We build die-casting machines and sell them as complete cells. Each cell needs a six-axis robot arm with a gripper, on its own pedestal, that takes the hot casting out of the die, turns it over and lays it off at the trim press.

1. Volume: 200 units a year.
2. Payload: 165 kg at the tool flange, its centre of mass up to 300 mm ahead of the flange. The flange follows ISO 9409-1-125-6-M10, as customers change tools.
3. Wrist centre at least 2.4 m out from the vertical axis, and a whole turn about that axis. The three main axes run at 100°/s or more.
4. Shoulder axis 1.8 to 1.9 m above the floor, set by our tie bars. The foot covers at most 1.1 m square.
5. The gripper holds castings of up to 50 kg by their round biscuit, 110 to 115 mm in diameter, with the centre of mass up to 150 mm off the grip's axis. It enters with 20 mm clear on each side and pushes the casting off with 500 N. Loss of air or power must not drop it.
6. Repeatability: ±0.5 mm at the flange.
7. Supply: 400 V three-phase, 5 kW mean; air at 6 bar. The control cabinet stands apart and is outside this order.
8. Release spray, metal dust and 45 °C: IP54.
9. If control fails at full speed and load, the shoulder and elbow must stop mechanically. Customers must be able to limit the turn about the vertical axis (ISO 10218-1).
10. Joint positions survive a mains cut.
11. Complete unit no heavier than 2,000 kg, for the cell's crane.
12. Target price €35,000, without cabinet.
13. The maker should have machining, gear cutting, grinding, sheet metal, welding, moulding, heat treatment and painting, with foundries, forges, spring makers and drive suppliers on call.

**Design reasoning**

**What the load asks of each joint**

1. The worst case is 165 kg, 300 mm ahead of the flange, with the arm stretched out level. The flange lies 235 mm from the wrist centre, so the wrist sees 165 × 9.81 × 0.535 = 866 N m. At the shoulder the lever is 2.88 m: 4.7 kN m from the payload alone. The links bring this to about 9.4 kN m, an estimate.

**Reaching into the die from a small foot**

2. A linear gantry could also draw the casting out. Its columns would have to span the 2.4 m reach, and the foot may be only 1.1 m square. A serial arm stands on one foot and also turns the casting over.
3. The lower arm is 1,075 long. The forearm is 1,280 long and offset by 225. With the lower arm 76° forward, the wrist centre reaches 312 + 1,075 sin 76° + √(1,280² + 225²) = 2,655 mm.
4. A pedestal of 1,180 and a shoulder 670 above it put that axis at 1,850. The pedestal is an open frame of 100 mm square tube on a 1,000 mm floor plate. It is too tall for the mill, so its top plate is faced separately and screwed on over shims.

**Holding up the arm within 2,000 kg**

5. A shoulder drive for 9.4 kN m would need a larger motor and reducer. A counterweight on a 0.6 m lever would weigh about 5,600 / (9.81 × 0.6) = 950 kg, which breaks the mass limit. I use a spring balancer. Four nested springs, 68 N/mm together, are compressed from 475 to 264.5 mm and pull with 25 kN. On a lever of 223 mm that gives 5.6 kN m at full forward lean, and nothing with the arm upright.
6. Base, turret and lower arm are ductile iron, for stiffness near the floor. Elbow housing, forearm, wrist housing and swing body are aluminium A356, because their weight acts far out. The forearm tube is 146 outside and 124 inside; the payload bends its root to about 17 MPa.

**Drives: two motor sizes for six axes**

7. The price aim favours few variants. J1 to J3 share a 4.5 kW motor (28 N m, 3,600 rpm), and J4 to J6 a 1.8 kW motor (11.5 N m, 4,000 rpm). Cycloidal reducers suit the repeatability, and each one's own angular-contact pair carries its joint; at J5 a ball bearing supports the fork's other side.

| Axis | Needed | Available |
|---|---|---|
| J1 | acceleration: about 2,600 kg m², estimated | 7,800 N m peak, so about 3 rad/s² |
| J2 | about 4,800 N m after the balancer, with the lower arm some 30° forward and the forearm level, estimated | 4,410 N m rated, 11,000 peak |
| J3 | about 4,100 N m, estimated | 4,500 N m rated |
| J4, J5 | 866 N m from the payload, plus the wrist's own weight | 921 N m rated |
| J6 | 50 × 9.81 × (0.15 + 0.069) = 107 N m, as the grip's axis lies 69 mm off J6 | 590 N m rated |

8. At 110°/s the J2 motor turns at 18.33 × 192.4 = 3,527 rpm, just inside its limit. A ratio above 3,600 / 16.7 = 216 would miss the 100°/s asked.
9. The wrist motors weigh 10 kg each. At the wrist, three of them would add 30 × 9.81 × 1.28 = 377 N m to J3 and sit in the die's heat. They go on the elbow housing and drive through three coaxial shafts of 48.3, 33.7 and 16 mm.

**Getting cables past turning joints**

10. J1 has a hollow reducer. A fixed steel sleeve of 90 bore carries the harness through its grease room. Free loops serve J2 and J3.
11. The wrist's shafts and gears leave no way inside for the tool's air tube and signal lead. These leave the forearm and form one coil round J4 and one round J6. A whole turn tightens the J4 coil from 200 to about 165 mm, still clear of the 146 tube.

**Gripping a hot biscuit**

12. A cylinder of 80 bore and 20 rod pulls with 2.36 kN at 5 bar. Directly coupled jaws would share only that. A toggle gives about 1.7 kN at each pad on a 112 biscuit and 1.4 kN on 115, friction ignored, and still opens each jaw by about 39 mm. Toothed vee pads of hardened stainless steel locate the biscuit.
13. The toggle's yoke slides on two 10 mm pillars, so the piston rod is spared the casting's side load.
14. A twin-rod cylinder pushes the casting off with 600 N over 125 mm, and ends 8 mm beyond the closed jaws' tips. Bistable valves and an inlet check valve are meant to keep the jaws shut when power or air fails. A tube that bursts behind them would still empty the cylinder and drop the casting, so a pilot-operated check valve, 16 across, sits on the port that shuts the jaws, in the bar's slot. The opening tube unlocks it through a tee. It keeps pressure in when the air is off, so the jaws are opened before its fittings are loosened.

**Stopping a runaway arm**

15. At 110°/s and full stretch the shoulder carries ½ × 2,170 × 1.92² = 4.0 kJ, the inertia being an estimate. A rubber pad that fits has too little stroke. Each pad therefore stands on a sleeve of normalised S235, 30 bore, that folds once and is replaced. The pad takes slow touches. If the J2 or J3 motor still drives, its 11,000 N m or more, and the weight's 9.4 − 5.6 = 3.8 kN m at J2 or 4.1 at J3, add 1.5 kJ for each 0.1 rad of folding, so the sleeves of both joints, with the lugs that bear them, have to be sized anew for blow, drive and weight together.
16. J1 keeps its whole turn. A socket for a stop pin and threads for dogs are meant to let a customer limit it.

**Keeping spray out and positions in**

17. Lip seals and O-rings close the joints; gaskets close the hatch and the wrist's gear cover. A 6 V battery pack with a small board keeps the absolute encoders alive.

**Making 200 a year**

- Large housings: sand cast, then milled. Patterns suit this volume; die-casting tools would not be repaid. In the turret, the J1 reducer's seat and its gears' bearing seats are cut in one set-up.
- Spur gears: hobbed and case hardened, seats ground. Flanks stay unground, for price.
- Shafts, pins, sleeves and cartridges: turned or sawn from stock; shafts, pins and cartridges are ground on their seats.
- Connector box, covers, links: laser cut, folded where needed. Jaws, yoke and tie plate are also milled to thickness.
- Pedestal and balancer can: welded from stock tube and plate, the can with a turned rear cap and bosses. The can's bearing seats are bored after welding.
- Balancer springs: hot coiled, ends ground, shot peened.
- Bought: motors, reducers, mitre gears, bearings, seals, cylinders, valves, connectors, cables.

**Assembly and service**

1. Weld and paint the pedestal frame; shim and screw on the top plate.
2. Join J1 reducer, turret, base and sleeve, and set them on the pedestal.
3. Fit the J1 motor, J2 reducer, lower arm with its stops, and J2 motor.
4. Close the balancer in a press. With the arm upright, two jack screws lift its rod 4 mm so that it can be pinned; then they are backed out.
5. Build the elbow with shafts and forearm; bolt it on and add the motors.
6. Build the wrist housing and swing body on a bench and slide them onto the shafts; then add the idler, swing arm, covers, J6 reducer and tool flange.
7. Fit tool, harness, coils and connector box; grease.

Each joint has a pair of 6 mm holes for a zero gauge. Grease ports are M10 × 1. Battery and board come out on one hatch.

**Check against the brief**

- Volume, 200 a year: to be tested; the processes suit it.
- Payload: missed with its centre 300 mm ahead of the flange. J2 then needs about 4,800 N m against 4,410 rated, which is within its peak but costs reducer life; with the centre at the flange's face it needs about 4,300. The balancer must give about 700 N m more at 30° forward, by stiffer springs; their stress and can have to be worked out. Upright it gives nothing, and J2 still needs the 4,100 N m of J3, an estimate only 7% under its rating and 9% under J3's, so the links have to be weighed. J4 and J5 have 55 N m left for the wrist's own weight, to be tested. Flange pattern: met, six M10 on a 125 mm circle with a 10 mm pin hole.
- Reach: met, 2,655 mm against 2,400. Whole turn: met, ±180°. Speed: 110°/s by motor speed and gearing; under full load to be tested. J2 can then need 4,800 × 1.92 = 9.2 kW, twice its motor's rating, so the motor's short-time torque at 3,527 rpm has to be checked first.
- Shoulder height: met, 1,850 mm, between 1,800 and 1,900. Foot: met, 1,000 mm square, where 1,100 is allowed.
- Biscuit size: met, the jaws press on 109 to 117 mm and 110 to 115 is asked. Entry clearance: met, over 25 mm a side for the 20 asked. Push-off: met, 600 N at 5 bar for the 500 asked.
- 50 kg held 150 mm off the axis, and holding when the air supply or the power fails: to be tested. The casting turns the biscuit in the vees with 50 × 9.81 × 0.15 = 74 N m. At 1.4 kN a pad the teeth must grip like a friction of 0.37, and more in a swing; if they don't, the jaws need a larger cylinder. Holding when a tube bursts behind the inlet valve: the check valve on the jaw cylinder shuts in 47.1 cm² × 2.6 cm = 122 cm³ at 5 bar, so the pull stays at 2.36 kN. A tenth of it goes with each 0.5 × 122 = 61 cm³ of free air that leaks, so the valve's leakage is to be tested.
- Repeatability, mean power, IP54 and 45 °C: to be tested.
- Mechanical stops: missed if the joint's motor still drives, until the sleeves are sized anew; otherwise to be tested. No sleeve has been crushed yet. A full-speed hit loads the reducers' bearings above their service rating, so they must be inspected afterwards. J1 limiting: missed. Socket and threads are there, but pin and dogs are not supplied, and their strength is to be tested. They meet ½ × 2,600 × 1.92² = 4.8 kJ, and 0.8 kJ more for each 0.1 rad if the J1 motor still drives. Over 60 mm of folding at the pin, or 0.18 rad, that is 6.2 kJ and about 100 kN, too much for a 40 mm pin that reaches up to the turret's rim, so we must supply pin and dogs with a crush sleeve, and size socket and threads anew for its force.
- Positions after a mains cut: to be tested. The board bridges a cell change for only about 20 s, and a change with the cabinet on would open a box with live 400 V leads. The board therefore has two battery sockets, each meant to sit behind a diode (the board's diodes and buffer capacitor are not drawn yet): with the mains off, a fresh pack is plugged in before the old one is pulled out.
- Mass: met, 1,560 kg estimated against 2,000.
- Price: not costed; suppliers' prices and the maker's own work have to be added up against the €35,000 before release. Shared motors, unground flanks, sand castings and the tube pedestal serve it.
- Other weak spots: the smallest wrist bearings last an estimated 2,000 h at J6's full rated torque, so their life under customers' own tools has to be worked out, and larger ones fitted if it is too short; and the first lower-arm casting needs checking for shrinkage at the shoulder hub.

Besides the backup board's diodes and capacitor, three changes are not in the model that follows: the stiffer balancer springs, the new stop sleeves and lugs of J2 and J3, and J1's pin and dogs with their sleeve, socket and threads. All three hold up its release: two guard people, and the springs carry your full payload.

design.py (build123d, millimetres) builds the pieces and their assembly, and ends with product, the parts list, where each made piece names the folder of its shop programs. Its other words: bodies: what moves as one, the first standing still; joins: how the copies of a body hold; joints: a tree, each at 0 in the pose drawn; loops: pins that close a linkage; couples: gears, screws, belts and cables; springs: their two ends; cables: drawn only; order: each copy with the way it comes from, and how far; show: about six seconds of the product at work; stands: false if it is held, hung or bolted down; mounted: what a wall, door or bench holds; carries: the load of its use; yearly: how many are made in a year; spec: the ratings, loads, sizes and flows of such a product; drives: what moves each axis; tools: tool points with their payload; tolerances: datums, sizes and fits that matter, by piece. Part 1 of 6:

FILE: design.py
"""Six-axis die-casting extractor robot of the 165 kg class, with its gripper and pedestal."""

import math
from functools import cache
from typing import NamedTuple

from build123d import *


# ================================================================ how sizes are listed
# A sketch across X is drawn in (y, z), across Y in (x, z), across Z in (x, y). A third number at a corner is its radius.
# A span is (from, to) along the axis. A turned piece lists (diameter, from, to) for each step.

WAYS = {"+X": (1, 0, 0), "-X": (-1, 0, 0), "+Y": (0, 1, 0), "-Y": (0, -1, 0), "+Z": (0, 0, 1), "-Z": (0, 0, -1)}
PITCH = {3: 0.5, 4: 0.7, 5: 0.8, 6: 1, 8: 1.25, 10: 1.5, 12: 1.75, 16: 2, 20: 2.5}  # ISO 261 coarse
CLEARANCE = {3: 3.4, 4: 4.5, 5: 5.5, 6: 6.6, 8: 9, 10: 11, 12: 13.5, 16: 17.5, 20: 22}  # ISO 273 medium
CAP_HEAD = {3: 5.5, 4: 7, 5: 8.5, 6: 10, 8: 13, 10: 16, 12: 18, 16: 24, 20: 30}  # ISO 4762
HEX_KEY = {3: 2.5, 4: 3, 5: 4, 6: 5, 8: 6, 10: 8, 12: 10, 16: 14, 20: 17}
SUNK_HEAD = 2.24  # ISO 10642: head over thread diameter


class Holes(NamedTuple):
    """Like holes: spots are their mouths, and way points out of the metal."""
    name: str
    way: str
    spots: list
    d: float
    depth: float
    kind: str = "drilled"
    blind: bool = False
    screw: int = 0
    counterbore: float = 0
    countersunk: bool = False
    pitch: float = 0


class Seat(NamedTuple):
    """A round machined recess, or with no depth a round face: at is the middle of its floor, under which lies a cast room, inner across. ramp: an O-ring enters it."""
    name: str
    way: str
    at: tuple
    d: float
    depth: float = 0
    inner: float = 0
    room: float = 0
    lead_in: bool = True
    ramp: bool = False


class Spigot(NamedTuple):
    """A round machined boss: at is the middle of its foot."""
    name: str
    way: str
    at: tuple
    d: float
    height: float


class Flat(NamedTuple):
    """A machined face of any outline."""
    name: str
    way: str
    level: float
    corners: list


class Turned(NamedTuple):
    outside: list
    inside: list = []


class Teeth(NamedTuple):
    module: float
    count: int
    span: tuple


class Key(NamedTuple):
    width: float
    height: float
    in_shaft: float
    in_hub: float


class Ring(NamedTuple):
    """A bearing or a lip seal."""
    bore: float
    d: float
    width: float


class DiamondPin(NamedTuple):
    """Half its length is a round shank, larger than its hole by over. The head is smaller by under, and bears on two lands only, so that its hole may lie d x under / (2 x land) off along x."""
    d: float
    length: float
    over: float
    under: float
    land: float


class Spring(NamedTuple):
    d: float
    wire: float
    coils: float
    free: float


class Sleeve(NamedTuple):
    """The crush sleeve of an end stop."""
    d: float
    length: float


class Plug(NamedTuple):
    """An angled servo plug: it screws in along -z, and its lead leaves along +x."""
    thread: float
    d: float
    height: float
    reach: float


class Motor(NamedTuple):
    """A flanged servo motor: its face is z = 0, and its shaft points to +z."""
    square: float
    body: float
    length: float
    flange: float
    pilot: float
    circle: float
    screw: int
    shaft: tuple
    key: Key
    end_screw: int
    rotor: float
    cap: tuple
    cap_screws: tuple
    plug: Plug


class Reducer(NamedTuple):
    """A two-stage cycloidal reducer: its input end is z = 0. levels: both faces of the flange, the end of the case, the output face."""
    spigot: float
    flange: float
    nose: float
    carrier: float
    levels: tuple
    case_bolts: tuple
    output_bolts: tuple
    hollow: list
    face_ring: float
    through_bolted: bool = False
    short_taps: float = 0


def point(axis, level, a=0, b=0):
    return {"X": (level, a, b), "Y": (a, level, b), "Z": (a, b, level)}[axis[-1]]


def along(way, level, a=0, b=0):
    """Places a piece's own z along that way."""
    return Plane(point(way, level, a, b), (0, 1, 0) if way[1] == "X" else (1, 0, 0), WAYS[way]).location


def polar(radius, angle, a=0, b=0):
    return a + radius * math.cos(math.radians(angle)), b + radius * math.sin(math.radians(angle))


def rise(run, angle):
    return run * math.tan(math.radians(angle))


def bolt_circle(d, count, a=0, b=0, first=0.5):
    return [polar(d / 2, 360 * (k + first) / count, a, b) for k in range(count)]


def grid(across, up):
    return [(a, b) for a in across for b in up]


def both(size, middle=0):
    return middle - size, middle + size


def tapped(name, way, level, spots, m, depth, blind=True, pitch=0):
    return Holes(name, way, [point(way, level, *s) for s in spots], m, depth, "tapped", blind, m, pitch=pitch or PITCH[m])


def cleared(name, way, level, spots, m, depth, counterbore=0, countersunk=False):
    return Holes(name, way, [point(way, level, *s) for s in spots], CLEARANCE[m], depth, "drilled", False, m, counterbore, countersunk)


def drilled(name, way, level, spots, d, depth, kind="drilled", blind=False):
    return Holes(name, way, [point(way, level, *s) for s in spots], d, depth, kind, blind)


def aimed(frame, holes):
    """Holes that are given across the z of a slanted frame."""
    way = f"/{len(WAYS)}Z"
    WAYS[way] = tuple(frame.z_axis.direction)
    return holes._replace(way=way, spots=[tuple((frame * Pos(s)).position) for s in holes.spots])


def spoke(angle, radius, y, x=0):
    """A frame on a joint that lies along Y: its x points outward, and its z round the joint."""
    return Pos(x, y, 0) * Rot(0, -angle, 0) * Pos(radius, 0, 0)


def sector(radii, angles, x=0):
    return [polar(radii[r], angles[a], x) for r, a in ((0, 0), (1, 0), (1, 1), (0, 1))]


def stop_foot(sleeve, way, *meeting):
    """Where a sleeve stands, pointing that way round its joint, so that its pad's face lies on the spoke."""
    return spoke(*meeting) * along(way, 0) * Pos(0, 0, -sleeve.length - STOP_PAD_T)


def across_y(frame, corners):
    """Corners (x, z) of a frame that is turned about Y, for a sketch across Y."""
    return [(*tuple((frame * Pos(x, 0, z)).position)[::2], *radius) for x, z, *radius in corners]


def grease_ports(way, level, spots, depth, blind=False):
    """M10 x 1, for taper plugs to DIN 906."""
    return tapped("grease ports", way, level, spots, 10, depth, blind, 1)


def gauge_hole(way, level, a, b):
    """One of a pair across a joint: a bridge gauge with two pins drops into both at the joint's zero"""
    return drilled("zero gauge", way, level, [(a, b)], 6, 8, "reamed", True)


def clamp_holes(way, level, spots, depth):
    """Hold a casting on the mill"""
    return drilled("clamp holes", way, level, spots, CLEARANCE[8], depth)


def case_taps(reducer, way, level, a=0, b=0):
    circle, count, m = reducer.case_bolts
    return tapped("reducer screws", way, level, bolt_circle(circle, count, a, b), m, 2.5 * m)


def output_holes(reducer, way, level, depth, a=0, b=0):
    circle, count, m = reducer.output_bolts
    return cleared("carrier screws", way, level, bolt_circle(circle, count, a, b), m, depth, m + 1)


def motor_taps(motor, way, level, depth, a, b):
    """Through the wall; the screws go in with thread sealant."""
    return tapped("motor screws", way, level, bolt_circle(motor.circle, 4, a, b), motor.screw, depth, False)


def box(across, up, radius=0):
    return [(across[0], up[0], radius), (across[1], up[0], radius), (across[1], up[1], radius), (across[0], up[1], radius)]


def mirrored(corners):
    """Completes an outline that is the same on both sides of its first axis."""
    return corners + [(c[0], -c[1], *c[2:]) for c in corners[::-1]]


def short_of_floor(bore, mouth):
    """The part of a blind bore that takes a keyway."""
    d, start, end = bore
    return (d, start + CHIP_ROOM, end) if mouth == "+Z" else (d, start, end - CHIP_ROOM)


def tight(d):
    """A ground seat that is pressed into a bore of that size."""
    return round(d + 0.02, 2)


def easy(d):
    """A ground seat that is pushed by hand into a bore of that size."""
    return round(d - 0.02, 2)


def journal(ring):
    """k5."""
    return round(ring.bore + 0.01, 2)


def bore_for(ring):
    """K6 to M6; a ring that slides in its seat has the plain size, H6."""
    return round(ring.d - 0.01, 2)


def glued_bore_for(ring):
    """H7, with room for retaining compound."""
    return round(ring.d + 0.02, 2)


def tip_d(teeth):
    return teeth.module * (teeth.count + 2)


def centres(one, other):
    return one.module * (one.count + other.count) / 2


# ================================================================ axes
PEDESTAL_H = 1180
SHOULDER = (312, 670)  # J2: ahead of J1, above the base face
LOWER_ARM, ELBOW_OFFSET, FOREARM, WRIST_TO_FLANGE = 1075, 225, 1280, 235
LEAN, DROOP = 35, 51
J1_TRAVEL, J4_TRAVEL, J5_TRAVEL, J6_TRAVEL = 180, 360, 130, 360
J2_BACK, J2_FORWARD = 60, 76
J3_UP, J3_DOWN = 175, 70  # from square to the lower arm; with J2 that is 235 up and 146 down from level

BASE = Pos(0, 0, PEDESTAL_H)
ARM = BASE * Pos(SHOULDER[0], 0, SHOULDER[1]) * Rot(0, LEAN - 90, 0)
ELBOW = ARM * Pos(LOWER_ARM, 0, 0) * Rot(0, 90 - LEAN + DROOP, 0)
FORE = ELBOW * Pos(0, 0, ELBOW_OFFSET)
WRIST = FORE * Pos(FOREARM, 0, 0)
HAND = WRIST * Rot(0, -DROOP, 0)

# ================================================================ shop sizes
LEAD_IN, SLIP, PRESSED, BALL_PLAY = 0.5, 0.05, 0.08, 0.02
BACKLASH, HEAD_ROOM, DRILL_POINT = 0.06, 1, 0.3
CAST_EDGE, BLEND, LEAST_CORE, LEAST_BORE = 4, 7, 60, 15  # ribs and pads meet their walls without a blend
COVER_T, CHIP_ROOM, GASKET_T, GASKET_GAP = 4, 3, 2, 1.6
EDGE_BREAK, BRUSHED_EDGE = 1, 0.3  # on open rims of plates and castings, and of sheet, that are too large to tumble
RAMP_L, RAMP_ANGLE = 2.5, 20  # leads an O-ring into its bore: the mouth is 0.6 wider than the ring

# ================================================================ bought units
KEY, KEY_6, KEY_10 = Key(5, 5, 3, 2.3), Key(6, 6, 3.5, 2.8), Key(10, 8, 5, 3.3)  # DIN 6885
LONG_KEY, SHORT_KEY, KEY_CHAMFER = 20, 12, 0.3
SHORT_KEYWAY = SHORT_KEY + KEY.width  # the short keys are square-ended, and bear over their whole length
MAIN_PLUG, WRIST_PLUG, ENCODER_PLUG = Plug(23, 28, 26, 26), Plug(17, 22, 20, 20), Plug(12, 16, 20, 20)
MAIN_MOTOR = Motor(174, 170, 224, 16, 114.3, 200, 12, (35, 60), KEY_10, 8, 96, (92, 50), (100, 2, 5), MAIN_PLUG)
WRIST_MOTOR = Motor(130, 128, 228, 12, 110, 145, 8, (22, 40), KEY_6, 6, 70, (112, 10), (116, 4, 4), WRIST_PLUG)
MOTOR_PILOT_H, PILOT_SEAT, MOTOR_WALL, BRAKE_L, ENCODER_D, ENCODER_L = 3, 5, 22, 36, 60, 24
SOCKET_DEPTH, SOCKET_SIDE, SOCKET_BACK = 8, 18, 40
J1_REDUCER = Reducer(360, 420, 360, 280, (24, 54, 80, 92), (390, 16, 12), (210, 12, 16), [(130, 0, 92)], 160)
J2_REDUCER = Reducer(320, 370, 320, 250, (84, 112, 130, 140), (346, 16, 12), (160, 12, 16), [(56, 0, 35), (40, 35, 140)], 126)
J3_REDUCER = Reducer(280, 325, 284, 220, (69, 94, 110, 120), (304, 24, 10), (160, 12, 16), [(56, 0, 35), (40, 35, 120)], 126)
J4_REDUCER = Reducer(200, 240, 210, 160, (12, 30, 70, 78), (225, 12, 8), (120, 8, 10), [(74, 0, 78)], 146, True)
J5_REDUCER = Reducer(156, 189, 158, 130, (28, 48, 74, 80), (174, 12, 8), (96, 12, 10), [(30, 0, 80)], 60)
J6_REDUCER = Reducer(150, 186, 152, 112, (23, 45, 60, 66), (168, 12, 8), (98, 12, 8), [(22, 0, 66)], 60, short_taps=14)
O_RING_CORD, O_RING_GROOVE, PILOT_CORD, OUTPUT_SEAL_W = 3, (2.4, 4), 2.5, 8
B_6826, B_6812, B_6010, B_6809, B_6002, B_6806, B_7902 = Ring(130, 165, 18), Ring(60, 78, 10), Ring(50, 80, 16), Ring(45, 58, 7), Ring(15, 32, 9), Ring(30, 42, 7), Ring(15, 28, 7)
B_6907 = Ring(35, 55, 10)
NEEDLE, NEEDLE_SEAT = Ring(45, 52, 18), 51.96  # HK4518-RS, lip outward: 12.5 kN on a static rating of 43
THRUST_WASHER, WIPER = Ring(28, 48, 1.5), Ring(60, 68, 4)  # ISO 6525; rod wiper
SLEEVE_SEAL, PINION_SEAL, FOREARM_SEAL, INPUT_SEAL = Ring(100, 120, 12), Ring(55, 80, 8), Ring(60, 75, 8), Ring(55, 72, 8)  # DIN 3760

SUPPORT_SEAL = Ring(70, 85, 7)  # DIN 3760

# ================================================================ harness
POWER_TRUNK, ENCODER_TRUNK, MAIN_LEAD, WRIST_LEAD, ENCODER_LEAD, AIR_LINE, TOOL_LEAD, AIR_TUBE, WIRE = 20, 14, 12, 10, 7, 8, 6, 6, 3
BUNDLE = {POWER_TRUNK: (-2, 0), ENCODER_TRUNK: (15, 0), AIR_LINE: (-16, -4), TOOL_LEAD: (-15, 3)}  # beside and above its middle, in the base
BUNDLE_IN_BASE, BUNDLE_ON_DECK = (14, 45), (-16, 436)
TURRET_LEADS = [(MAIN_LEAD, -34, 94), (ENCODER_LEAD, -35, 78), (MAIN_LEAD, -19, 64), (ENCODER_LEAD, -19, 112)]
CLAMP_W, LINING = 20, 2
BUNDLE_SIZE, EARTH_LEAD_AT = (46, 22), (-34, 48)
HARNESS_CLAMP, CLAMP_LEDGE = (72, 30), 28  # across and high; the length of the ledge it stands on
HARNESS_CLAMP_HOLES = cleared("clamp screws", "+Z", HARNESS_CLAMP[1], grid([0], both(29)), 6, HARNESS_CLAMP[1], 12)
HARNESS_CLAMP_TAPS = tapped("harness clamp screws", "+Z", 0, [s[:2] for s in HARNESS_CLAMP_HOLES.spots], 6, 14)

# ================================================================ pedestal
FLOOR_PLATE, FLOOR_T, TOP_PLATE, TOP_T = 1000, 20, 800, 28
POST, POST_WALL, POST_CORNER, POST_AT = 100, 6, 9, 325
# The welded frame is too tall for the mill. The top plate is faced by itself and screwed onto capped posts, over shims that are chosen to lay it flat within 0.1
POSTS, POST_CAP_T, POST_SHIM_T, POST_SCREWS = [(0, 0), *grid(both(POST_AT), both(POST_AT))], 20, 2, grid(both(25), both(25))
POST_TOP = PEDESTAL_H - TOP_T - POST_SHIM_T - POST_CAP_T
POST_L, RAIL_L, CROSS_L, RAIL_Z = POST_TOP - FLOOR_T, 2 * POST_AT - POST, POST_AT - POST, PEDESTAL_H / 2
POST_CAP_HOLES = tapped("post screws", "+Z", POST_CAP_T, POST_SCREWS, 16, POST_CAP_T, False)
POST_SHIM_HOLES = cleared("post screws", "+Z", POST_SHIM_T, POST_SCREWS, POST_CAP_HOLES.screw, POST_SHIM_T)
POST_SCREW_HOLES = cleared("post screws", "+Z", TOP_T, [(x + a, y + b) for x, y in POSTS for a, b in POST_SCREWS], POST_CAP_HOLES.screw, TOP_T, 16.5)
ANCHOR_AT = 425
ANCHOR_HOLES = cleared("floor anchors", "+Z", FLOOR_T, grid(both(POST_AT), both(ANCHOR_AT)) + grid(both(ANCHOR_AT), both(POST_AT)), 20, FLOOR_T)  # 15 kN each in an emergency stop
FOOT_BOLTS = grid(both(220), both(265)) + grid(both(270), both(222))
FOOT_DOWELS, DOWEL_D, DOWEL_L = [(280, -265), (-280, 265)], 16, 50
BASE_DIAMOND, DOWEL_POSITION = DiamondPin(DOWEL_D, DOWEL_L, 0.04, 0.05, 2.5), 0.08  # the second pin takes up the 0.16 by which the four holes can stray
DOWEL_LINE = math.degrees(math.atan2(FOOT_DOWELS[1][1], FOOT_DOWELS[1][0]))
BASE_BOLT_TAPS = tapped("base bolts", "+Z", TOP_T, FOOT_BOLTS, 20, TOP_T, False)
TOP_DOWEL_SEATS = [Seat("dowel hole", "+Z", (*at, 0), DOWEL_D, TOP_T, DOWEL_D) for at in FOOT_DOWELS]

# ================================================================ base
FOOT_H, BASE_BODY, BASE_WALL = 38, (10, 165), 16
FOOT = [(168, 140), (330, 140, 6), (330, 278, 6), (308, 302, 6), (168, 302, 4)]
FEET = [[(sx * c[0], sy * c[1], *c[2:]) for c in FOOT] for sx, sy in grid((-1, 1), (-1, 1))]
BASE_DRUM = [(0, 10), (262, 10), (262, 166, 6), (238, 166, 8), (230, 215, 60), (230, 265), (214, 265), (214, 205, 6), (0, 205)]
BASE_ROOM = [(0, -10), (246, -10), (246, 140, 15), (205, 170, 15), (0, 170)]
SIDE_BLOCKS, NOSE = (both(175), both(300)), ((100, 370), both(150))
NOSE_NOTCH = (both(22), (-20, 70))
# J1 has a whole turn. For a cell that needs less, this socket is meant to take a stop pin, and the threads under the turret's rim dogs, to ISO 10218-1. Both have yet to be sized for the blow, and can't serve as a stop before
STOP_SOCKET, STOP_BOSS = drilled("stop pin", "+Z", BASE_BODY[1], [(325, 105)], 40, 56), 72
STOP_KEEPER = tapped("stop pin keeper", "+Z", BASE_BODY[1], [(325, 52)], 10, BASE_WALL, False)
ZERO_LUG, ZERO_LUG_X = [(225, 160), (298, 160), (298, 172), (225, 196)], (-55, -15)
THROAT_X, THROAT, THROAT_ROOM = (-392, -258), (both(150), (10, 219)), (both(134), (-20, 148))
TRUNK_WALL, TRUNK_Z, TRUNK_HALF, TRUNK_SIDE, TRUNK_SIDE_Z = (-321, -305), (30, THROAT[1][1]), 272, 18, 62
J1_OUTPUT_Z, DECK_UNDERSIDE, J1_PILOT = 200, 170, 5
BOX_SCREW_AT, CORNER_SCREW_AT, FORK_HOLES = [(-365, 82), (-365, 140)], [(-330, 76)], [(156, 78), (156, 140)]
FORK_BOSSES = ((134, 178), (270, 305), (52, 168))
EARTH_HOLE, EARTH_B, EARTH_T, EARTH_L, EARTH_TUBE, EARTH_INNER = 6.4, 10, 1.7, 23, 5.5, 3.8
EARTH_TAP = tapped("earth screw", "-Z", THROAT_ROOM[1][1], [(-350, -95)], 6, BASE_WALL, False)
EARTH_NUT = Ring(6, 10, 5.2)  # ISO 4032
SLEEVE = Turned([(140, 164, 172), (100 - SLIP, 172, 372)], [(90, 164, 372)])
SLEEVE_Z = SLEEVE.outside[1][1]
SLEEVE_HOLES = cleared("flange screws", "-Z", SLEEVE.outside[0][1], bolt_circle(122, 4), 6, 8)
BASE_SEATS = [
    *[Flat("foot", "-Z", 0, foot) for foot in FEET],
    *[Flat("trunk side", way, y, box((THROAT_X[0], TRUNK_WALL[1]), (TRUNK_SIDE_Z + CAST_EDGE, TRUNK_Z[1] - CAST_EDGE))) for way, y in zip(("-Y", "+Y"), both(TRUNK_HALF))],
    Seat("sleeve flange", "-Z", (0, 0, SLEEVE_Z), 144, SLEEVE_Z - DECK_UNDERSIDE, 92),
    Seat("sleeve O-ring", "-Z", (0, 0, SLEEVE_Z + O_RING_GROOVE[0]), SLEEVE_SEAL.bore + 2 * O_RING_GROOVE[1], O_RING_GROOVE[0], 92, lead_in=False),
    Seat("carrier pilot", "+Z", (0, 0, J1_OUTPUT_Z), J1_REDUCER.carrier, J1_PILOT, 92),
    Seat("sleeve bore", "+Z", (0, 0, DECK_UNDERSIDE - 4), 100, J1_OUTPUT_Z - DECK_UNDERSIDE + 4, 100)]
BASE_BOLT_HOLES = cleared("base bolts", "+Z", FOOT_H, FOOT_BOLTS, 20, FOOT_H, 2)
J1_CARRIER_HOLES = output_holes(J1_REDUCER, "-Z", DECK_UNDERSIDE, J1_OUTPUT_Z - DECK_UNDERSIDE)._replace(counterbore=2)
# The grease room of J1 drains from its floor, between sleeve and carrier, through the deck to a port on the far side of the neck
DRAIN_D, DRAIN_Y, DRAIN_Z, DRAIN_SPOT_FACE = 8, (57, 237), 185, 5
DRAIN_PORT = grease_ports("+Y", DRAIN_Y[1], [(0, DRAIN_Z)], DRAIN_SPOT_FACE + 10, True)._replace(counterbore=DRAIN_SPOT_FACE)
DRAIN_DUCT = drilled("grease duct", "+Y", DRAIN_Y[1], [(0, DRAIN_Z)], DRAIN_D, DRAIN_Y[1] - DRAIN_Y[0], blind=True)
DRAIN_WELL = drilled("grease well", "+Z", J1_OUTPUT_Z, [(0, DRAIN_Y[0])], DRAIN_D, J1_OUTPUT_Z - DRAIN_Z, blind=True)
BASE_HOLES = [
    BASE_BOLT_HOLES, J1_CARRIER_HOLES, DRAIN_PORT, DRAIN_DUCT, DRAIN_WELL, EARTH_TAP, STOP_SOCKET, STOP_KEEPER, gauge_hole("-X", -BASE_DRUM[5][0], 0, 254),
    drilled("dowels", "-Z", 0, FOOT_DOWELS, DOWEL_D, FOOT_H, "reamed"), clamp_holes("+Z", FOOT_H, grid(both(290), both(165)), FOOT_H),
    tapped("sleeve screws", "-Z", SLEEVE_Z, [s[:2] for s in SLEEVE_HOLES.spots], 6, 14),
    *[tapped("box screws", way, side * TRUNK_HALF, BOX_SCREW_AT, 8, TRUNK_SIDE, False) for way, side in (("+Y", 1), ("-Y", -1))],
    *[tapped("corner screws", way, side * TRUNK_HALF, CORNER_SCREW_AT, 5, TRUNK_SIDE, False) for way, side in (("+Y", 1), ("-Y", -1))],
    *[tapped("fork pocket screws", way, y, FORK_HOLES, 12, 18) for way, y in zip(("-Y", "+Y"), both(FORK_BOSSES[1][1]))]]

# ================================================================ connector box
BOX_PLAY, CAST_GAP = 0.5, 3  # to each milled side of the trunk, and to the faces that stay as cast
BOX_T, BOX_BEND, BOX_X, BOX_CHAMFER = 2, 2, (-600, TRUNK_WALL[1]), 35
BOX_Z = (20, TRUNK_Z[1] + CAST_GAP + BOX_T)
BOX_TONGUE, BOX_NOTCH = ((BOX_X[1], -255), both(150)), (-345, TRUNK_SIDE_Z)
BOX_HALF, TRAY_FRONT, PANEL_X = TRUNK_HALF + BOX_PLAY, THROAT_X[0] - CAST_GAP, BOX_X[0] + BOX_T
BOX_FRONT_X, ENTRY_X = (TRAY_FRONT - BOX_T, TRAY_FRONT), (TRAY_FRONT, TRAY_FRONT + CLAMP_W)
ENTRY_FRAME, ENTRY_WINDOW, ENTRY_SCREWS = (both(62), (24, 134)), (both(44), (32, 124)), grid(both(54), (38, 120))
ENTRY_HOLES = cleared("entry frame screws", "+X", ENTRY_X[1], ENTRY_SCREWS, 4, CLAMP_W)
HOOD_HOLES = [cleared("box screws", way, side * (BOX_HALF + BOX_T), BOX_SCREW_AT, 8, BOX_T) for way, side in (("+Y", 1), ("-Y", -1))]
HOOD_CORNER_HOLES = [cleared("corner screws", way, side * (BOX_HALF + BOX_T), CORNER_SCREW_AT, 5, BOX_T) for way, side in (("+Y", 1), ("-Y", -1))]
INLETS, INLET_BODY, INLET_FLANGE, INLET_SCREWS = [(60, 135), (-5, 135)], (36, 100), (52, 132), grid(both(18), both(58))
INLET_SPAN, INLET_FLANGE_T = (-6, 34), 8
AIR_INLET, AIR_INLET_D = (-70, 80), 20
BOARD_AT, BOARD, BOARD_T, BOARD_SCREWS, BOARD_HOLE, STANDOFF_H = (175, 172), (80, 50), 1.6, grid(both(35), both(20)), 3.2, 14
BOARD_PLUGS, PIN_PITCH, BOARD_SOCKET = [(28, 0), (-28, 0), (0, 0)], 2.5, (5.8, 7.5, 7)  # JST XH: battery in, encoders out, and a fresh battery in before the old one is pulled out
BATTERY_AT, BATTERY, BATTERY_SCREWS = (175, 106), (140, 66, 38), grid(both(60), [0])
HATCH, HATCH_WINDOW, HATCH_SCREWS, HATCH_X = ((86, 264), (59, 211)), ((102, 248), (68, 202)), grid((94, 256), (85, 186)), BOX_X[0] - GASKET_GAP
CLINCH_SHANK, CLINCH_BODY = (5.4, 0.9), (7.9, 2)
HATCH_HOLES = cleared("hatch screws", "-X", HATCH_X - BOX_T, HATCH_SCREWS, 4, BOX_T)
BOX_EARTH_HOLE = cleared("earth stud", "-X", BOX_X[0], [(-150, 180)], 6, BOX_T)
INLET_HOLES = cleared("connector screws", "-X", BOX_X[0], [(y + a, z + b) for y, z in INLETS for a, b in INLET_SCREWS], 4, BOX_T)
STANDOFF_HOLES = cleared("standoff screws", "-X", HATCH_X - BOX_T, [(BOARD_AT[0] + a, BOARD_AT[1] + b) for a, b in BOARD_SCREWS], 3, BOX_T)
BATTERY_HOLES = cleared("battery screws", "-X", HATCH_X - BOX_T, [(BATTERY_AT[0] + a, BATTERY_AT[1] + b) for a, b in BATTERY_SCREWS], 4, BOX_T)
INLET_TAPS, BATTERY_TAPS = tapped("flange", "-Z", 0, INLET_SCREWS, 4, INLET_FLANGE_T, False), tapped("case", "-Z", 0, BATTERY_SCREWS, 4, 8)
BOARD_HOLES = cleared("board screws", "+Z", BOARD_T, BOARD_SCREWS, 3, BOARD_T)._replace(d=BOARD_HOLE)

# ================================================================ J1 gears
J1_INPUT_Z = J1_OUTPUT_Z + J1_REDUCER.levels[3]
TURRET_Z = J1_INPUT_Z - J1_REDUCER.levels[0]
DECK_Z, SLEEVE_SEAL_Z, J1_MOTOR_Z = (350, 374), 364, 488
CENTRE_TEETH, J1_TEETH, J1_MOTOR_ANGLE = Teeth(2.5, 90, (305, 329)), Teeth(2.5, 18, (304, 327)), -82
J1_MOTOR_AT = polar(centres(CENTRE_TEETH, J1_TEETH), J1_MOTOR_ANGLE)
J1_SUN = Turned([(130 - 2 * SLIP, 215, 293), (190, 293, 305), (125 - SLIP, 305, 313)], [(104, 215, 313)])
CENTRE_BEARING_Z, CENTRE_BOSS = DECK_Z[0] - B_6826.width, 188
CENTRE_GEAR = Turned([(tip_d(CENTRE_TEETH), *CENTRE_TEETH.span), (140, CENTRE_TEETH.span[1], CENTRE_BEARING_Z), (journal(B_6826), CENTRE_BEARING_Z, DECK_Z[0])], [(125, 305, 314), (104, 314, DECK_Z[0])])
J1_SUN_HOLES = tapped("gear screws", "+Z", CENTRE_TEETH.span[0], bolt_circle(170, 6), 8, 12, False)
CENTRE_GEAR_HOLES = cleared("gear screws", "+Z", CENTRE_TEETH.span[1], [s[:2] for s in J1_SUN_HOLES.spots], 8, 24, 9)
J1_SHAFT_END = J1_MOTOR_Z - MAIN_MOTOR.shaft[1]
PINION_SEAL_Z, PINION_BEARING_Z = DECK_Z[0] + PINION_SEAL.width, (362, 362 + B_6812.width)
J1_PINION = Turned([(tip_d(J1_TEETH), *J1_TEETH.span), (38, J1_TEETH.span[1], DECK_Z[0] - 2), (PINION_SEAL.bore, DECK_Z[0] - 2, PINION_BEARING_Z[0]), (journal(B_6812), *PINION_BEARING_Z), (64, PINION_BEARING_Z[1], 380), (56, 380, 484)],
                   [(14, 304, 362), (9, 362, J1_SHAFT_END), (35, J1_SHAFT_END, 484)])
J1_PINION_KEYWAY = short_of_floor(J1_PINION.inside[2], "+Z")

# ================================================================ turret
TURRET_DRUM = [(0, TURRET_Z), (212, TURRET_Z), (212, 272), (290, 272, 3), (290, 296, 4), (226, 296, 10), (222, 356), (0, 356)]
DECK = [(-235, -130, 30), (-150, -290, 8), (218, -290, 8), (372, -165, 15), (382, 120, 15), (98, 290, 15), (98, 366), (-268, 366), (-268, 200, 40), (-235, 100, 40)]
DECK_RIB_T, DECK_RIBS = 16, {-25: 380, 0: 372, 20: 378, 45: 310, 75: 362, 88: 358, 101: 362, 114: 390, 128: 420}  # angle: reach under the deck
NEAR_RIBS, NEAR_RIB = (-100, 160), [(-140, 290), (-235, 290), (-286, 352), (-140, 352)]
RIB_FOOT = (215, 282, 290)
TRUNNION, BALANCER_Y, CHEEK_FACE, CHEEK_BOSS, CHEEK_BOSS_W = (-320, SHOULDER[1]), 190, 180, 92, 29
INNER_CHEEK, INNER_CHEEK_Y = [(-232, 300), (-238, 470, 120), (-388, 668, 52), (-298, 786, 20), (215, 786), (215, 356), (-205, 356)], (15, 39)
OUTER_CHEEK, OUTER_CHEEK_Y = [(95, 354), (95, 515, 10), (-410, 766, 50), (-266, 470, 100), (-266, 354)], (341, 365)
CHEEK_RIM, CHEEK_RIM_Y = [(230, 786), (108, 786), (68, 808, 4), (68, 716, 20), (140, 672), (140, 690), (84, 724, 8), (84, 770, 4), (230, 770)], (-36, INNER_CHEEK_Y[1])
CHEEK_GUSSET = ((74, 90), [(345, 366), (288, 366), (345, 510)])
CABLE_ARCH = (both(56), (320, 490))
J2_MOTOR_Y, J2_INPUT_Y, MOTOR_BULKHEAD = -90, -54, 28
J2_FLANGE_Y, J2_OUTPUT_Y = J2_INPUT_Y + J2_REDUCER.levels[0], J2_INPUT_Y + J2_REDUCER.levels[3]
J2_RING = [(0, -76), (186, -76, 10), (190, -20, 10), (215, -10, 10), (215, 75, 4), (0, 75)]
CUP_D, CUP_WALL, CUP_Y = 330, 16, (-172, -82)
CUP_CHIN = [(187, 590), (245, 497, 30), (379, 497, 30), (437, 590)]
CUP_CHIN_WALL = [(170, 586), (236, 481, 46), (388, 481, 46), (454, 586)]
CUP_WINDOW = ((280, 344), (-142, -92), (440, 510))
STAND, STAND_Y = [(150, 360), (150, 670), (474, 650), (358, 360)], (-160, 60)
STAND_ROOM, STAND_ROOM_Y = [(130, 378), (130, 490, 12), (230, 468, 30), (380, 462, 12), (346, 378, 12)], (-146, 4)
STAND_RECESS, STAND_RECESS_Y = [(170, 380, 12), (170, 478, 12), (230, 466, 30), (376, 460, 12), (344, 380, 12)], (-20, 42)
STAND_RIBS = [((250, 268), [(-150, 366), (-240, 366), (-150, 488)]), ((286, 304), [(50, 366), (160, 366), (50, 500)])]
TURRET_STOP, TURRET_STOP_Y = [(430, 563), (548, 458, 8), (372, 398), (340, 480)], (-30, 45)
COLUMN_D, COLUMN_ROOM, COLUMN_FLANGE, PINION_POCKET, GEAR_CHAMBER = 108, 82, 16, 88, 344
COLUMN_CORE = [(0, DECK_Z[0]), (35, DECK_Z[0]), (35, 370), (COLUMN_ROOM / 2, 382), (COLUMN_ROOM / 2, J1_MOTOR_Z), (0, J1_MOTOR_Z)]  # its cone leads the pinion's bearing in
MOTOR_LEDGE = ((both(82, SHOULDER[0]), (550, 600)), (-88, CUP_Y[1]))
DOG_SCREWS = bolt_circle(520, 24)
FORK_PADS = [("-Y", -300, -110), ("-Y", -300, 178), ("+Y", 378, 50), ("+Y", 378, -225)]  # side, face, middle
FORK_PAD, FORK_PAD_Z, FORK_PAD_PITCH = (80, 30, 34), 366, 26
CHEEK_PADS, CHEEK_PAD, CHEEK_PAD_PITCH = [("-Y", 5, (-245, 760)), ("+Y", 378, (-128, 533))], (84, 40, 20), 50
CHEEK_EYE = (-35, 732)
ZERO_PAD_W, ZERO_PAD_Z = 68, (876, 885.5)  # takes a level
ZERO_PAD = box(both(ZERO_PAD_W / 2, SHOULDER[0]), both(ZERO_PAD_W / 2, J2_FLANGE_Y), 6)
TURRET_SEATS = [
    Seat("J1 flange face", "-Z", (0, 0, TURRET_Z), 2 * TURRET_DRUM[1][0], 0, GEAR_CHAMBER),
    Seat("J1 reducer bore", "-Z", (0, 0, J1_INPUT_Z + 2), J1_REDUCER.spigot, J1_INPUT_Z + 2 - TURRET_Z, GEAR_CHAMBER, CENTRE_BEARING_Z - J1_INPUT_Z - 2, ramp=True),
    Seat("centre gear bearing seat", "-Z", (0, 0, DECK_Z[0]), bore_for(B_6826), B_6826.width, 106),
    Seat("inner ring relief", "-Z", (0, 0, SLEEVE_SEAL_Z - SLEEVE_SEAL.width), 154, 2, 106, lead_in=False),
    Seat("sleeve seal seat", "-Z", (0, 0, SLEEVE_SEAL_Z), SLEEVE_SEAL.d, SLEEVE_SEAL.width, 106, 12),
    Seat("pinion seal seat", "-Z", (*J1_MOTOR_AT, PINION_SEAL_Z), PINION_SEAL.d, PINION_SEAL.width, 2 * COLUMN_CORE[1][0], lead_in=False),
    Seat("pinion bearing seat", "-Z", (*J1_MOTOR_AT, COLUMN_CORE[3][1] - 3), B_6812.d, COLUMN_CORE[3][1] - 3 - PINION_SEAL_Z, B_6812.d, lead_in=False),
    Flat("J1 motor face", "+Z", J1_MOTOR_Z, box(*(both(MAIN_MOTOR.square / 2, c) for c in J1_MOTOR_AT), 10)),
    Seat("J1 motor pilot", "+Z", (*J1_MOTOR_AT, J1_MOTOR_Z - PILOT_SEAT), MAIN_MOTOR.pilot, PILOT_SEAT, COLUMN_ROOM),
    Flat("zero pad", "+Z", ZERO_PAD_Z[1], ZERO_PAD),
    Flat("J2 motor face", "-Y", J2_MOTOR_Y, box(*(both(MAIN_MOTOR.square / 2, c) for c in SHOULDER), 10)),
    Seat("J2 motor pilot", "-Y", point("Y", J2_MOTOR_Y + PILOT_SEAT, *SHOULDER), MAIN_MOTOR.pilot, PILOT_SEAT, 62),
    Seat("J2 seal seat", "-Y", point("Y", J2_MOTOR_Y + PILOT_SEAT + INPUT_SEAL.width, *SHOULDER), INPUT_SEAL.d, INPUT_SEAL.width, 62, 20),
    Seat("J2 flange seat", "+Y", point("Y", J2_FLANGE_Y, *SHOULDER), J2_REDUCER.flange + 6, J2_RING[-1][1] - J2_FLANGE_Y, 312),
    Seat("J2 reducer bore", "+Y", point("Y", J2_INPUT_Y - 2, *SHOULDER), J2_REDUCER.spigot, J2_REDUCER.levels[0] + 2, 300, 6, ramp=True),
    *[Seat("trunnion face", way, point("Y", y, *TRUNNION), CHEEK_BOSS) for way, y in zip(("-Y", "+Y"), both(CHEEK_FACE, BALANCER_Y))],
    *[Seat("trunnion bore", way, point("Y", y, *TRUNNION), NEEDLE.bore, CHEEK_BOSS_W, NEEDLE.bore) for way, y in zip(("-Y", "+Y"), both(CHEEK_FACE - CHEEK_BOSS_W, BALANCER_Y))]]
PIN_HEAD, PIN_HEAD_T, PIN_CIRCLE = 88, 8, 64
DECK_CLAMP, DECK_CLAMP_Y = (both(25, BUNDLE_ON_DECK[0]), (DECK_Z[1], 462)), 90
# A second clamp turns the harness forward, so that its free loop begins ahead of the circle that the balancer's front cap sweeps
DECK_BEND, DECK_BEND_ANGLE, DECK_CLAMP_RUN = (BUNDLE_ON_DECK[0], 130), 40, 42
DECK_TURN = Pos(DECK_BEND) * Rot(0, 0, -DECK_BEND_ANGLE)
DECK_CLAMPS = [Pos(), DECK_TURN * Pos(-DECK_BEND[0], DECK_CLAMP_RUN - DECK_CLAMP_Y)]
DECK_CLAMP_HOLES = cleared("harness clamp screws", "+Z", DECK_CLAMP[1][1], grid(both(17.5, BUNDLE_ON_DECK[0]), [DECK_CLAMP_Y]), 6, 88, 18)
TURRET_PORTS = [grease_ports("+Z", DECK_Z[1], [(-115, -95), (95, 115)], DECK_Z[1] - DECK_Z[0]), grease_ports("-Y", CUP_Y[1], grid(both(116, SHOULDER[0]), [SHOULDER[1]]), 20)]
TURRET_HOLES = [
    *TURRET_PORTS, case_taps(J1_REDUCER, "-Z", TURRET_Z), case_taps(J2_REDUCER, "+Y", J2_FLANGE_Y, *SHOULDER),
    motor_taps(MAIN_MOTOR, "+Z", J1_MOTOR_Z, COLUMN_FLANGE, *J1_MOTOR_AT), motor_taps(MAIN_MOTOR, "-Y", J2_MOTOR_Y, MOTOR_BULKHEAD, *SHOULDER),
    *[tapped("trunnion screws", way, y, bolt_circle(PIN_CIRCLE, 4, *TRUNNION), 6, 14) for way, y in zip(("-Y", "+Y"), both(CHEEK_FACE, BALANCER_Y))],
    *[tapped("fork bracket screws", way, y, [(x + k * FORK_PAD_PITCH, FORK_PAD_Z) for k in (-1, 0, 1)], 12, 18) for way, y, x in FORK_PADS],
    *[tapped("equipment pad", way, y, grid(both(CHEEK_PAD_PITCH / 2, x), [z]), 12, 37, False) for way, y, (x, z) in CHEEK_PADS],
    tapped("harness clamp screws", "+Z", DECK_Z[1], [tuple((at * Pos(s)).position)[:2] for at in DECK_CLAMPS for s in DECK_CLAMP_HOLES.spots], 6, 13),
    tapped("stop dogs", "-Z", TURRET_DRUM[3][1], DOG_SCREWS, 10, 15), gauge_hole("-X", -TURRET_DRUM[3][0], 0, 284), gauge_hole("+X", SHOULDER[0] + J2_RING[3][0], 55, SHOULDER[1]),
    tapped("lifting eye", "-Y", INNER_CHEEK_Y[0], [CHEEK_EYE], 20, INNER_CHEEK_Y[1] - INNER_CHEEK_Y[0], False),
    clamp_holes("+Z", DECK_Z[1], [(-245, 260), (-152, -258), (345, 105), (225, -255)], DECK_Z[1] - DECK_Z[0])]

# ================================================================ lower arm
ARM_WALL, ARM_EDGE, SHOULDER_HUB, ELBOW_HUB = 13, 10, 180, 166
ARM_BACK, ARM_FALL, ARM_RISE = 82, (28, 300), (17, 700)  # the back's waist; angle and radius from it to each hub
ARM_PLAN = [(-200, 80), (250, 80, 300), (450, 106, 400), (620, 150, 500), (862, 186, 25), (905, 230, 25), (1260, 230), (1260, 355), (350, 355, 80), (62, 240, 60), (-200, 240)]
ARM_ROOM_PLAN = [(-200, 100), (280, 100, 300), (450, 120, 400), (620, 164, 500), (1260, 262), (1260, 342), (352, 342, 70), (64, 227, 70), (-200, 227)]
BULGE_SIDE = [(120, -172, 25), (650, -166, 25), (650, 70, 25), (490, 70, 200), (370, -6, 220), (120, -14, 25)]
BULGE_PLAN = [(100, 24), (290, 24, 150), (670, 174), (670, 230), (100, 230)]
BULGE_ROOM_SIDE = [(238, -155, 10), (600, -151, 10), (600, 56, 10), (494, 56, 186), (374, -20, 230), (238, -25, 10)]
BULGE_ROOM_PLAN = [(200, 38), (288, 38, 140), (640, 178), (640, 210), (200, 210)]
RING_CLEAR = 444
STOP_PAD_D, STOP_PAD_T, STOP_STUD, STOP_R, STOP_ANGLE, STOP_Y = 40, 6, (8, 14), 255, -52, 14
# One degree past each end of J2 and J3 a lug meets a pad on a soft steel sleeve. The pad takes a slow touch; at speed the sleeve folds up, and is then renewed
BACK_SLEEVE, FORWARD_SLEEVE, ELBOW_SLEEVE, STOP_GAP = Sleeve(37.5, 62), Sleeve(36, 86), Sleeve(35, 56), 1
STOP_BORE, STOP_LID, STOP_SEAT_T = 30, 8, 6
STOP_SLEEVES = [BACK_SLEEVE, FORWARD_SLEEVE, ELBOW_SLEEVE, ELBOW_SLEEVE]
STOP_CUPS = {s: Turned([(STOP_PAD_D, 0, STOP_LID), (s.d, STOP_LID, s.length)], [(0, 0, STOP_LID), (STOP_BORE, STOP_LID, s.length)]) for s in STOP_SLEEVES}
STOP_LID_TAP = tapped("stop pad", "-Z", 0, [(0, 0)], STOP_STUD[0], STOP_LID, False)
STOP_SEAT = Turned([(STOP_BORE + PRESSED / 2, 0, STOP_SEAT_T)], [(CLEARANCE[STOP_STUD[0]], 0, STOP_SEAT_T)])
BACK_FACE, FORWARD_FACE = (math.degrees(math.atan2(z - SHOULDER[1], x - SHOULDER[0])) for x, z, _ in (CHEEK_RIM[2], TURRET_STOP[1]))  # round J2: the turret's faces that the pads meet

ARM_STOP, ARM_STOP_Y = [(200, -12), (292, -12, 6), (286, -72, 20), (236, -178, 10), (238, -206, 8), (*polar(314, STOP_ANGLE), 6), polar(200, STOP_ANGLE)], (-74, 100)
ARM_STOP_NOTCH, ARM_STOP_NOTCH_Y = [(200, -52), (310, -80), (250, -182), (165, -120)], (-80, -54)
STOP_SLOTS, STOP_SLOT_Y = [(-70, 45), (-70, 70)], (-41, 50)  # both ends of the lug are slotted for a sleeve and the turret's face: inward and outward of the sleeve
ELBOW_STOP, ELBOW_STOP_Y = [(778, -10, 6), (832, -10, 6), (850, -88, 6), (800, -106, 6)], (150, 192)
# The sleeves of J3 stand on either face of this buffer; their pads meet the lugs on the elbow's drum at these angles
BUFFER_FACES, BUFFER_R, BUFFER_Y, BUFFER_PAD, BUFFER_END = (178, 230), 184, (145, 242), (204, 164), [(-34, 0), (36, 0, 4), (36, -32, 4)]
STOP_FEET = [stop_foot(BACK_SLEEVE, "+Z", BACK_FACE - 90 - J2_BACK - STOP_GAP, STOP_R, STOP_Y), stop_foot(FORWARD_SLEEVE, "-Z", FORWARD_FACE - 90 + J2_FORWARD + STOP_GAP, STOP_R, STOP_Y),
             *[stop_foot(ELBOW_SLEEVE, way, angle, *BUFFER_PAD, LOWER_ARM) for angle, way in zip(BUFFER_FACES, ("-Z", "+Z"))]]
BUFFER = across_y(STOP_FEET[2], BUFFER_END) + across_y(STOP_FEET[3], BUFFER_END)[::-1]  # it leans on the elbow stop
CRANK, CRANK_Y, CRANK_SLOT, EYE_SLOT, EYE_BOSS = 225, (134, 237), both(32, BALANCER_Y), both(27, BALANCER_Y), 66
CRANK_LUG = [(-118, 122), (0, 345, 52), (118, 122)]
HUB_RECESS, HUB_FLAT, HUB_COVER, HUB_RELIEF = 300, 132, 200, 110
HUBS = [(0, J2_OUTPUT_Y, 165), (LOWER_ARM, 236, 305)]  # along the arm, carrier face, floor of the recess
HUB_WEB, HUB_PILOT = 46, 6
HUB_PORTS, HUB_PORT_R, HUB_PORT_DEPTH = (-30, 0), 80, 16
RELIEF_DEPTH, DUCT_SLANT, DUCT_D, DUCT_L = 10, 45, 6, 39  # from the grease room inside the face O-ring to the port
DUCT_R = HUB_RELIEF / 2 - rise(RELIEF_DEPTH / 2, DUCT_SLANT)
GREASE_ROOM = [(0, -HUB_PILOT), (HUB_RELIEF / 2, -HUB_PILOT), (HUB_RELIEF / 2, 0), (HUB_RELIEF / 2 - rise(RELIEF_DEPTH, DUCT_SLANT), RELIEF_DEPTH), (0, RELIEF_DEPTH)]  # its cone stands square to the duct
HUB_COVER_HOLES = cleared("cover screws", "+Z", COVER_T, bolt_circle(180, 3), 5, COVER_T, countersunk=True)
HUB_COVER_PORT = 17
HUB_CLAMP = spoke(205, SHOULDER_HUB + 3, 126) * Rot(0, 90, 0) * Rot(0, 0, 180)
CABLE_ENTRY, CABLE_ENTRY_Y = sector((135, 205), (212, 246)), (101, 151)
EXIT_SLOPE, EXIT_AT = 45, (800, 189, 34)
EXIT_CLAMP = Pos(EXIT_AT) * Rot(0, 0, -EXIT_SLOPE) * Rot(90, 0, 0)
EXIT_TOP, EXIT_FOOT = (polar(run, -EXIT_SLOPE, *EXIT_AT[:2]) for run in (-30, 55))
CABLE_EXIT, CABLE_EXIT_Z = [(750, EXIT_FOOT[1], 6), (*EXIT_FOOT, 6), (*EXIT_TOP, 6), (750, EXIT_TOP[1], 6)], both(40, EXIT_AT[2])
EXIT_LEDGE = [(780, 182), (830, 188), (830, 204), (806, 218), (780, 200)]
CRANK_FACE = CRANK_Y[1] + CAST_EDGE
ARM_SEATS = [
    *[Seat("carrier pilot", "-Y", (x, y, 0), reducer.carrier, HUB_PILOT, HUB_RELIEF) for (x, y, _), reducer in zip(HUBS, (J2_REDUCER, J3_REDUCER))],
    *[Seat("cover seat", "+Y", (x, y + HUB_WEB, 0), HUB_COVER, floor - y - HUB_WEB, HUB_RELIEF, 20) for x, y, floor in HUBS],
    Seat("crank pin face", "+Y", (0, CRANK_FACE, CRANK), CHEEK_BOSS),
    Seat("crank pin bore", "+Y", (0, CRANK_Y[0], CRANK), NEEDLE.bore, CRANK_FACE - CRANK_Y[0], NEEDLE.bore)]
HUB_COVERS = [along("+Y", y + HUB_WEB, x) * Rot(0, 0, -angle) for (x, y, _), angle in zip(HUBS, HUB_PORTS)]
ARM_CARRIER_HOLES = [output_holes(J2_REDUCER, "+Y", y + HUB_WEB, HUB_WEB, x) for x, y, _ in HUBS]
ARM_PORTS = [grease_ports("+Y", y + HUB_WEB, [polar(HUB_PORT_R, angle, x)], HUB_PORT_DEPTH, True) for (x, y, _), angle in zip(HUBS, HUB_PORTS)]
ARM_DUCTS = [aimed(spoke(angle, DUCT_R, y + RELIEF_DEPTH / 2, x) * Rot(0, 0, DUCT_SLANT) * along("-X", 0), drilled("grease duct", "+Z", DUCT_D, [(0, 0)], DUCT_D, DUCT_L + DUCT_D, blind=True)) for (x, y, _), angle in zip(HUBS, HUB_PORTS)]
STOP_TAP = tapped("stop seat", "+Z", 0, [(0, 0)], STOP_STUD[0], STOP_STUD[1] + 3)
STOP_PADS = [foot * Pos(0, 0, sleeve.length) for foot, sleeve in zip(STOP_FEET, STOP_SLEEVES)]
ARM_SIDE_HOLES = [
    *ARM_DUCTS, *[aimed(at, STOP_TAP) for at in STOP_FEET], *[aimed(at, HARNESS_CLAMP_TAPS) for at in (HUB_CLAMP, EXIT_CLAMP)],
    gauge_hole("-Z", -SHOULDER_HUB, 0, 110), gauge_hole("+Z", ELBOW_HUB, LOWER_ARM, 255)]
ARM_BOSS_D, ARM_BOSSES, ARM_BOSS_Y = 30, [(385, 52), (385, -138), (640, 52), (640, -134), (880, 74), (880, -126)], (350, 365)  # they stand on the outside only, so that they freeze with the wall
CORED_BOSSES, BOSS_DIMPLE = ARM_BOSSES[2:4], [(0, 341), (9, 341), (6, 347), (0, 347)]  # the middle pair has no chill and no hub to feed it, and is cored from inside
RIM_BOSS_D, RIM_BOSSES, RIM_BOSS_Y = 24, [polar(164, 180), polar(164, -102)], (215, 248)
ARM_HOLES = [
    *ARM_CARRIER_HOLES, *ARM_PORTS, *ARM_SIDE_HOLES,
    *[clamp_holes("+Y", floor + 1, [polar(r, angle, x) for angle in (-110, 50)], floor + 1 - y + HUB_PILOT) for (x, y, floor), r in zip(HUBS, (141, 130))],
    *[Holes("cover screws", "+Y", [tuple((cover * Pos(s[0], s[1], 0)).position) for s in HUB_COVER_HOLES.spots], 5, 12, "tapped", True, 5, pitch=PITCH[5]) for cover in HUB_COVERS],
    tapped("crank pin screws", "+Y", CRANK_FACE, bolt_circle(PIN_CIRCLE, 4, 0, CRANK), 6, 14),
    tapped("equipment bosses", "+Y", ARM_BOSS_Y[1], [at for at in ARM_BOSSES if at not in CORED_BOSSES], 10, 14),
    tapped("cored bosses", "+Y", ARM_BOSS_Y[1], CORED_BOSSES, 10, ARM_BOSS_Y[1] - BOSS_DIMPLE[-1][1], False), tapped("rim bosses", "+Y", RIM_BOSS_Y[1], RIM_BOSSES, 10, 18)]

# ================================================================ balancer: z runs from the trunnions toward the crank
CRANK_AT = polar(CRANK, 180 - LEAN, *SHOULDER)
BALANCER_L = math.dist(TRUNNION, CRANK_AT)
BALANCER_TILT = math.degrees(math.atan2(CRANK_AT[1] - TRUNNION[1], CRANK_AT[0] - TRUNNION[0]))
BALANCER = BASE * Pos(TRUNNION[0], BALANCER_Y, TRUNNION[1]) * Rot(0, -BALANCER_TILT, 0) * along("+X", 0)
DRAWN_OUT = BALANCER_L - (SHOULDER[0] - TRUNNION[0] - CRANK)
ROD = BALANCER * Pos(0, 0, DRAWN_OUT)
CAN_D, CAN_WALL, CAN_Z, CAN_END, CAN_CORNER = 270, 6, (-200, 272), -225, 22
REAR_SPIGOT, GUIDE_SOCKET = (257.5, -196), (34.5, -216)
CAP_FLATS, CAP_CORNER, CAN_RING_Z, CAN_RING_BORE, FRONT_CAP_Z = 290, 30, (CAN_Z[1], 297), 252, (297, 327)
REAR_CAP = Turned([(CAN_D, CAN_END, CAN_Z[0]), (REAR_SPIGOT[0], CAN_Z[0], REAR_SPIGOT[1])], [(0, CAN_END, GUIDE_SOCKET[1]), (*GUIDE_SOCKET, REAR_SPIGOT[1])])
CAP_CHAMFER = 4
JACK_HOLES = tapped("jack screws", "-Z", CAN_END, grid(both(85), [0]), 12, REAR_SPIGOT[1] - CAN_END, False)
CAP_BOLTS = bolt_circle(282, 8)
# Coil gaps to EN 13906; the ends are ground square, and none is free to more than 5.2 mean diameters, so none can buckle
SPRINGS = {"Outer spring": Spring(246, 21, 7.5, 665), "Middle spring": Spring(198, 18, 9.25, 640), "Inner spring": Spring(156, 15, 11.75, 620), "Core spring": Spring(120, 12, 15.5, 560)}
SPRING_FACE, SPRING_STEP, SPRING_PLAY = -174, 4, 2
SPRING_FEET = [SPRING_FACE + k * SPRING_STEP for k in range(len(SPRINGS))]
SPRING_FITTED = FRONT_CAP_Z[0] + SPRING_STEP - SPRING_FACE - DRAWN_OUT
GUIDE_RING = Turned([(74 - SLIP, 289, 319), (84, 319, 323)], [(WIPER.bore, 289, 323 - WIPER.width), (WIPER.d, 323 - WIPER.width, 323)])
CLAMP_RING, CLAMP_RING_Z, CLAMP_SCREWS = (113, 64), (323, 327), bolt_circle(96, 4)
FRONT_CAP_SEATS = [
    *[Seat("spring recess", "-Z", (0, 0, FRONT_CAP_Z[0] + k * SPRING_STEP), spring.d + SPRING_PLAY, SPRING_STEP, 60) for k, spring in enumerate(SPRINGS.values(), 1)],
    Seat("clamp ring seat", "+Z", (0, 0, CLAMP_RING_Z[0]), 114, 4, 60), Seat("guide ring collar", "+Z", (0, 0, 319), 85, 4, 60),
    Seat("guide ring bore", "+Z", (0, 0, 309), 74, 10, 74)]
CAP_BOLT_HOLES = cleared("cap screws", "+Z", FRONT_CAP_Z[1], CAP_BOLTS, 10, 30, 11)
FRONT_CAP_HOLES = [CAP_BOLT_HOLES, tapped("clamp ring screws", "+Z", CLAMP_RING_Z[0], CLAMP_SCREWS, 5, 10, False)]
CAN_RING_HOLES = tapped("cap screws", "+Z", CAN_RING_Z[1], CAP_BOLTS, 10, 25, False)
CLAMP_RING_HOLES = cleared("clamp ring screws", "+Z", CLAMP_RING_Z[1], CLAMP_SCREWS, 5, 4, countersunk=True)
CAN_BOSS_D = 68
# Each boss is welded in solid, with its shoulder on the can; the two seats are then bored on one axis. z from the can's axis
NEEDLE_FLOOR, CAN_BOSS_END = 130, 149
CAN_BOSS = Turned([(CAN_BOSS_D - 4 * SLIP, 125.5, CAN_D / 2), (72, CAN_D / 2, CAN_BOSS_END)])
CAN_BOSS_SEATS = [
    Seat("needle bearing seat", "+Z", (0, 0, NEEDLE_FLOOR), NEEDLE_SEAT, CAN_BOSS_END - NEEDLE_FLOOR),
    Seat("thrust washer seat", "+Z", (0, 0, NEEDLE_FLOOR - THRUST_WASHER.width), THRUST_WASHER.d + 2 * SLIP, THRUST_WASHER.width, lead_in=False)]
TRUNNION_PIN = Turned([(easy(NEEDLE.bore), -49.5, 0), (PIN_HEAD, 0, PIN_HEAD_T)])
CRANK_PIN = Turned([(easy(NEEDLE.bore), CRANK_Y[0] + 2 - CRANK_FACE, 0), (PIN_HEAD, 0, PIN_HEAD_T)])
PIN_HOLES = cleared("keeper screws", "+Z", PIN_HEAD_T, bolt_circle(PIN_CIRCLE, 4), 6, PIN_HEAD_T, countersunk=True)
# Grease goes down each pin, through the needles and out under their lips
PIN_PORT, PIN_DUCT = grease_ports("+Z", PIN_HEAD_T, [(0, 0)], 10, True), 5
TRUNNION_DUCTS = [drilled("grease duct", "+Z", PIN_HEAD_T, [(0, 0)], PIN_DUCT, PIN_HEAD_T - TRUNNION_PIN.outside[0][1])]
CRANK_DUCTS = [drilled("grease duct", "+Z", PIN_HEAD_T, [(0, 0)], PIN_DUCT, PIN_HEAD_T + CRANK_FACE - BALANCER_Y + 3, blind=True),
               drilled("grease outlet", "+X", NEEDLE.bore / 2, [(0, BALANCER_Y - CRANK_FACE)], 4, NEEDLE.bore / 2, blind=True)]
GUIDE_TUBE = Turned([(GUIDE_SOCKET[0] + PRESSED, GUIDE_SOCKET[1] + 1, REAR_SPIGOT[1]), (35, REAR_SPIGOT[1], 260), (GUIDE_SOCKET[0] + PRESSED, 260, 290)], [(25, GUIDE_SOCKET[1] + 1, 290)])
TIP_BUSH = Turned([(44, 260, 290)], [(GUIDE_SOCKET[0], 260, 290)])
PISTON_BACK, ROD_END, PISTON_NOSE = -192, -172, -154
SPRING_BOSSES = [(s.d - 2 * s.wire - SPRING_PLAY, *span) for s, *span in zip(SPRINGS.values(), SPRING_FEET, [*SPRING_FEET[1:], PISTON_NOSE])]
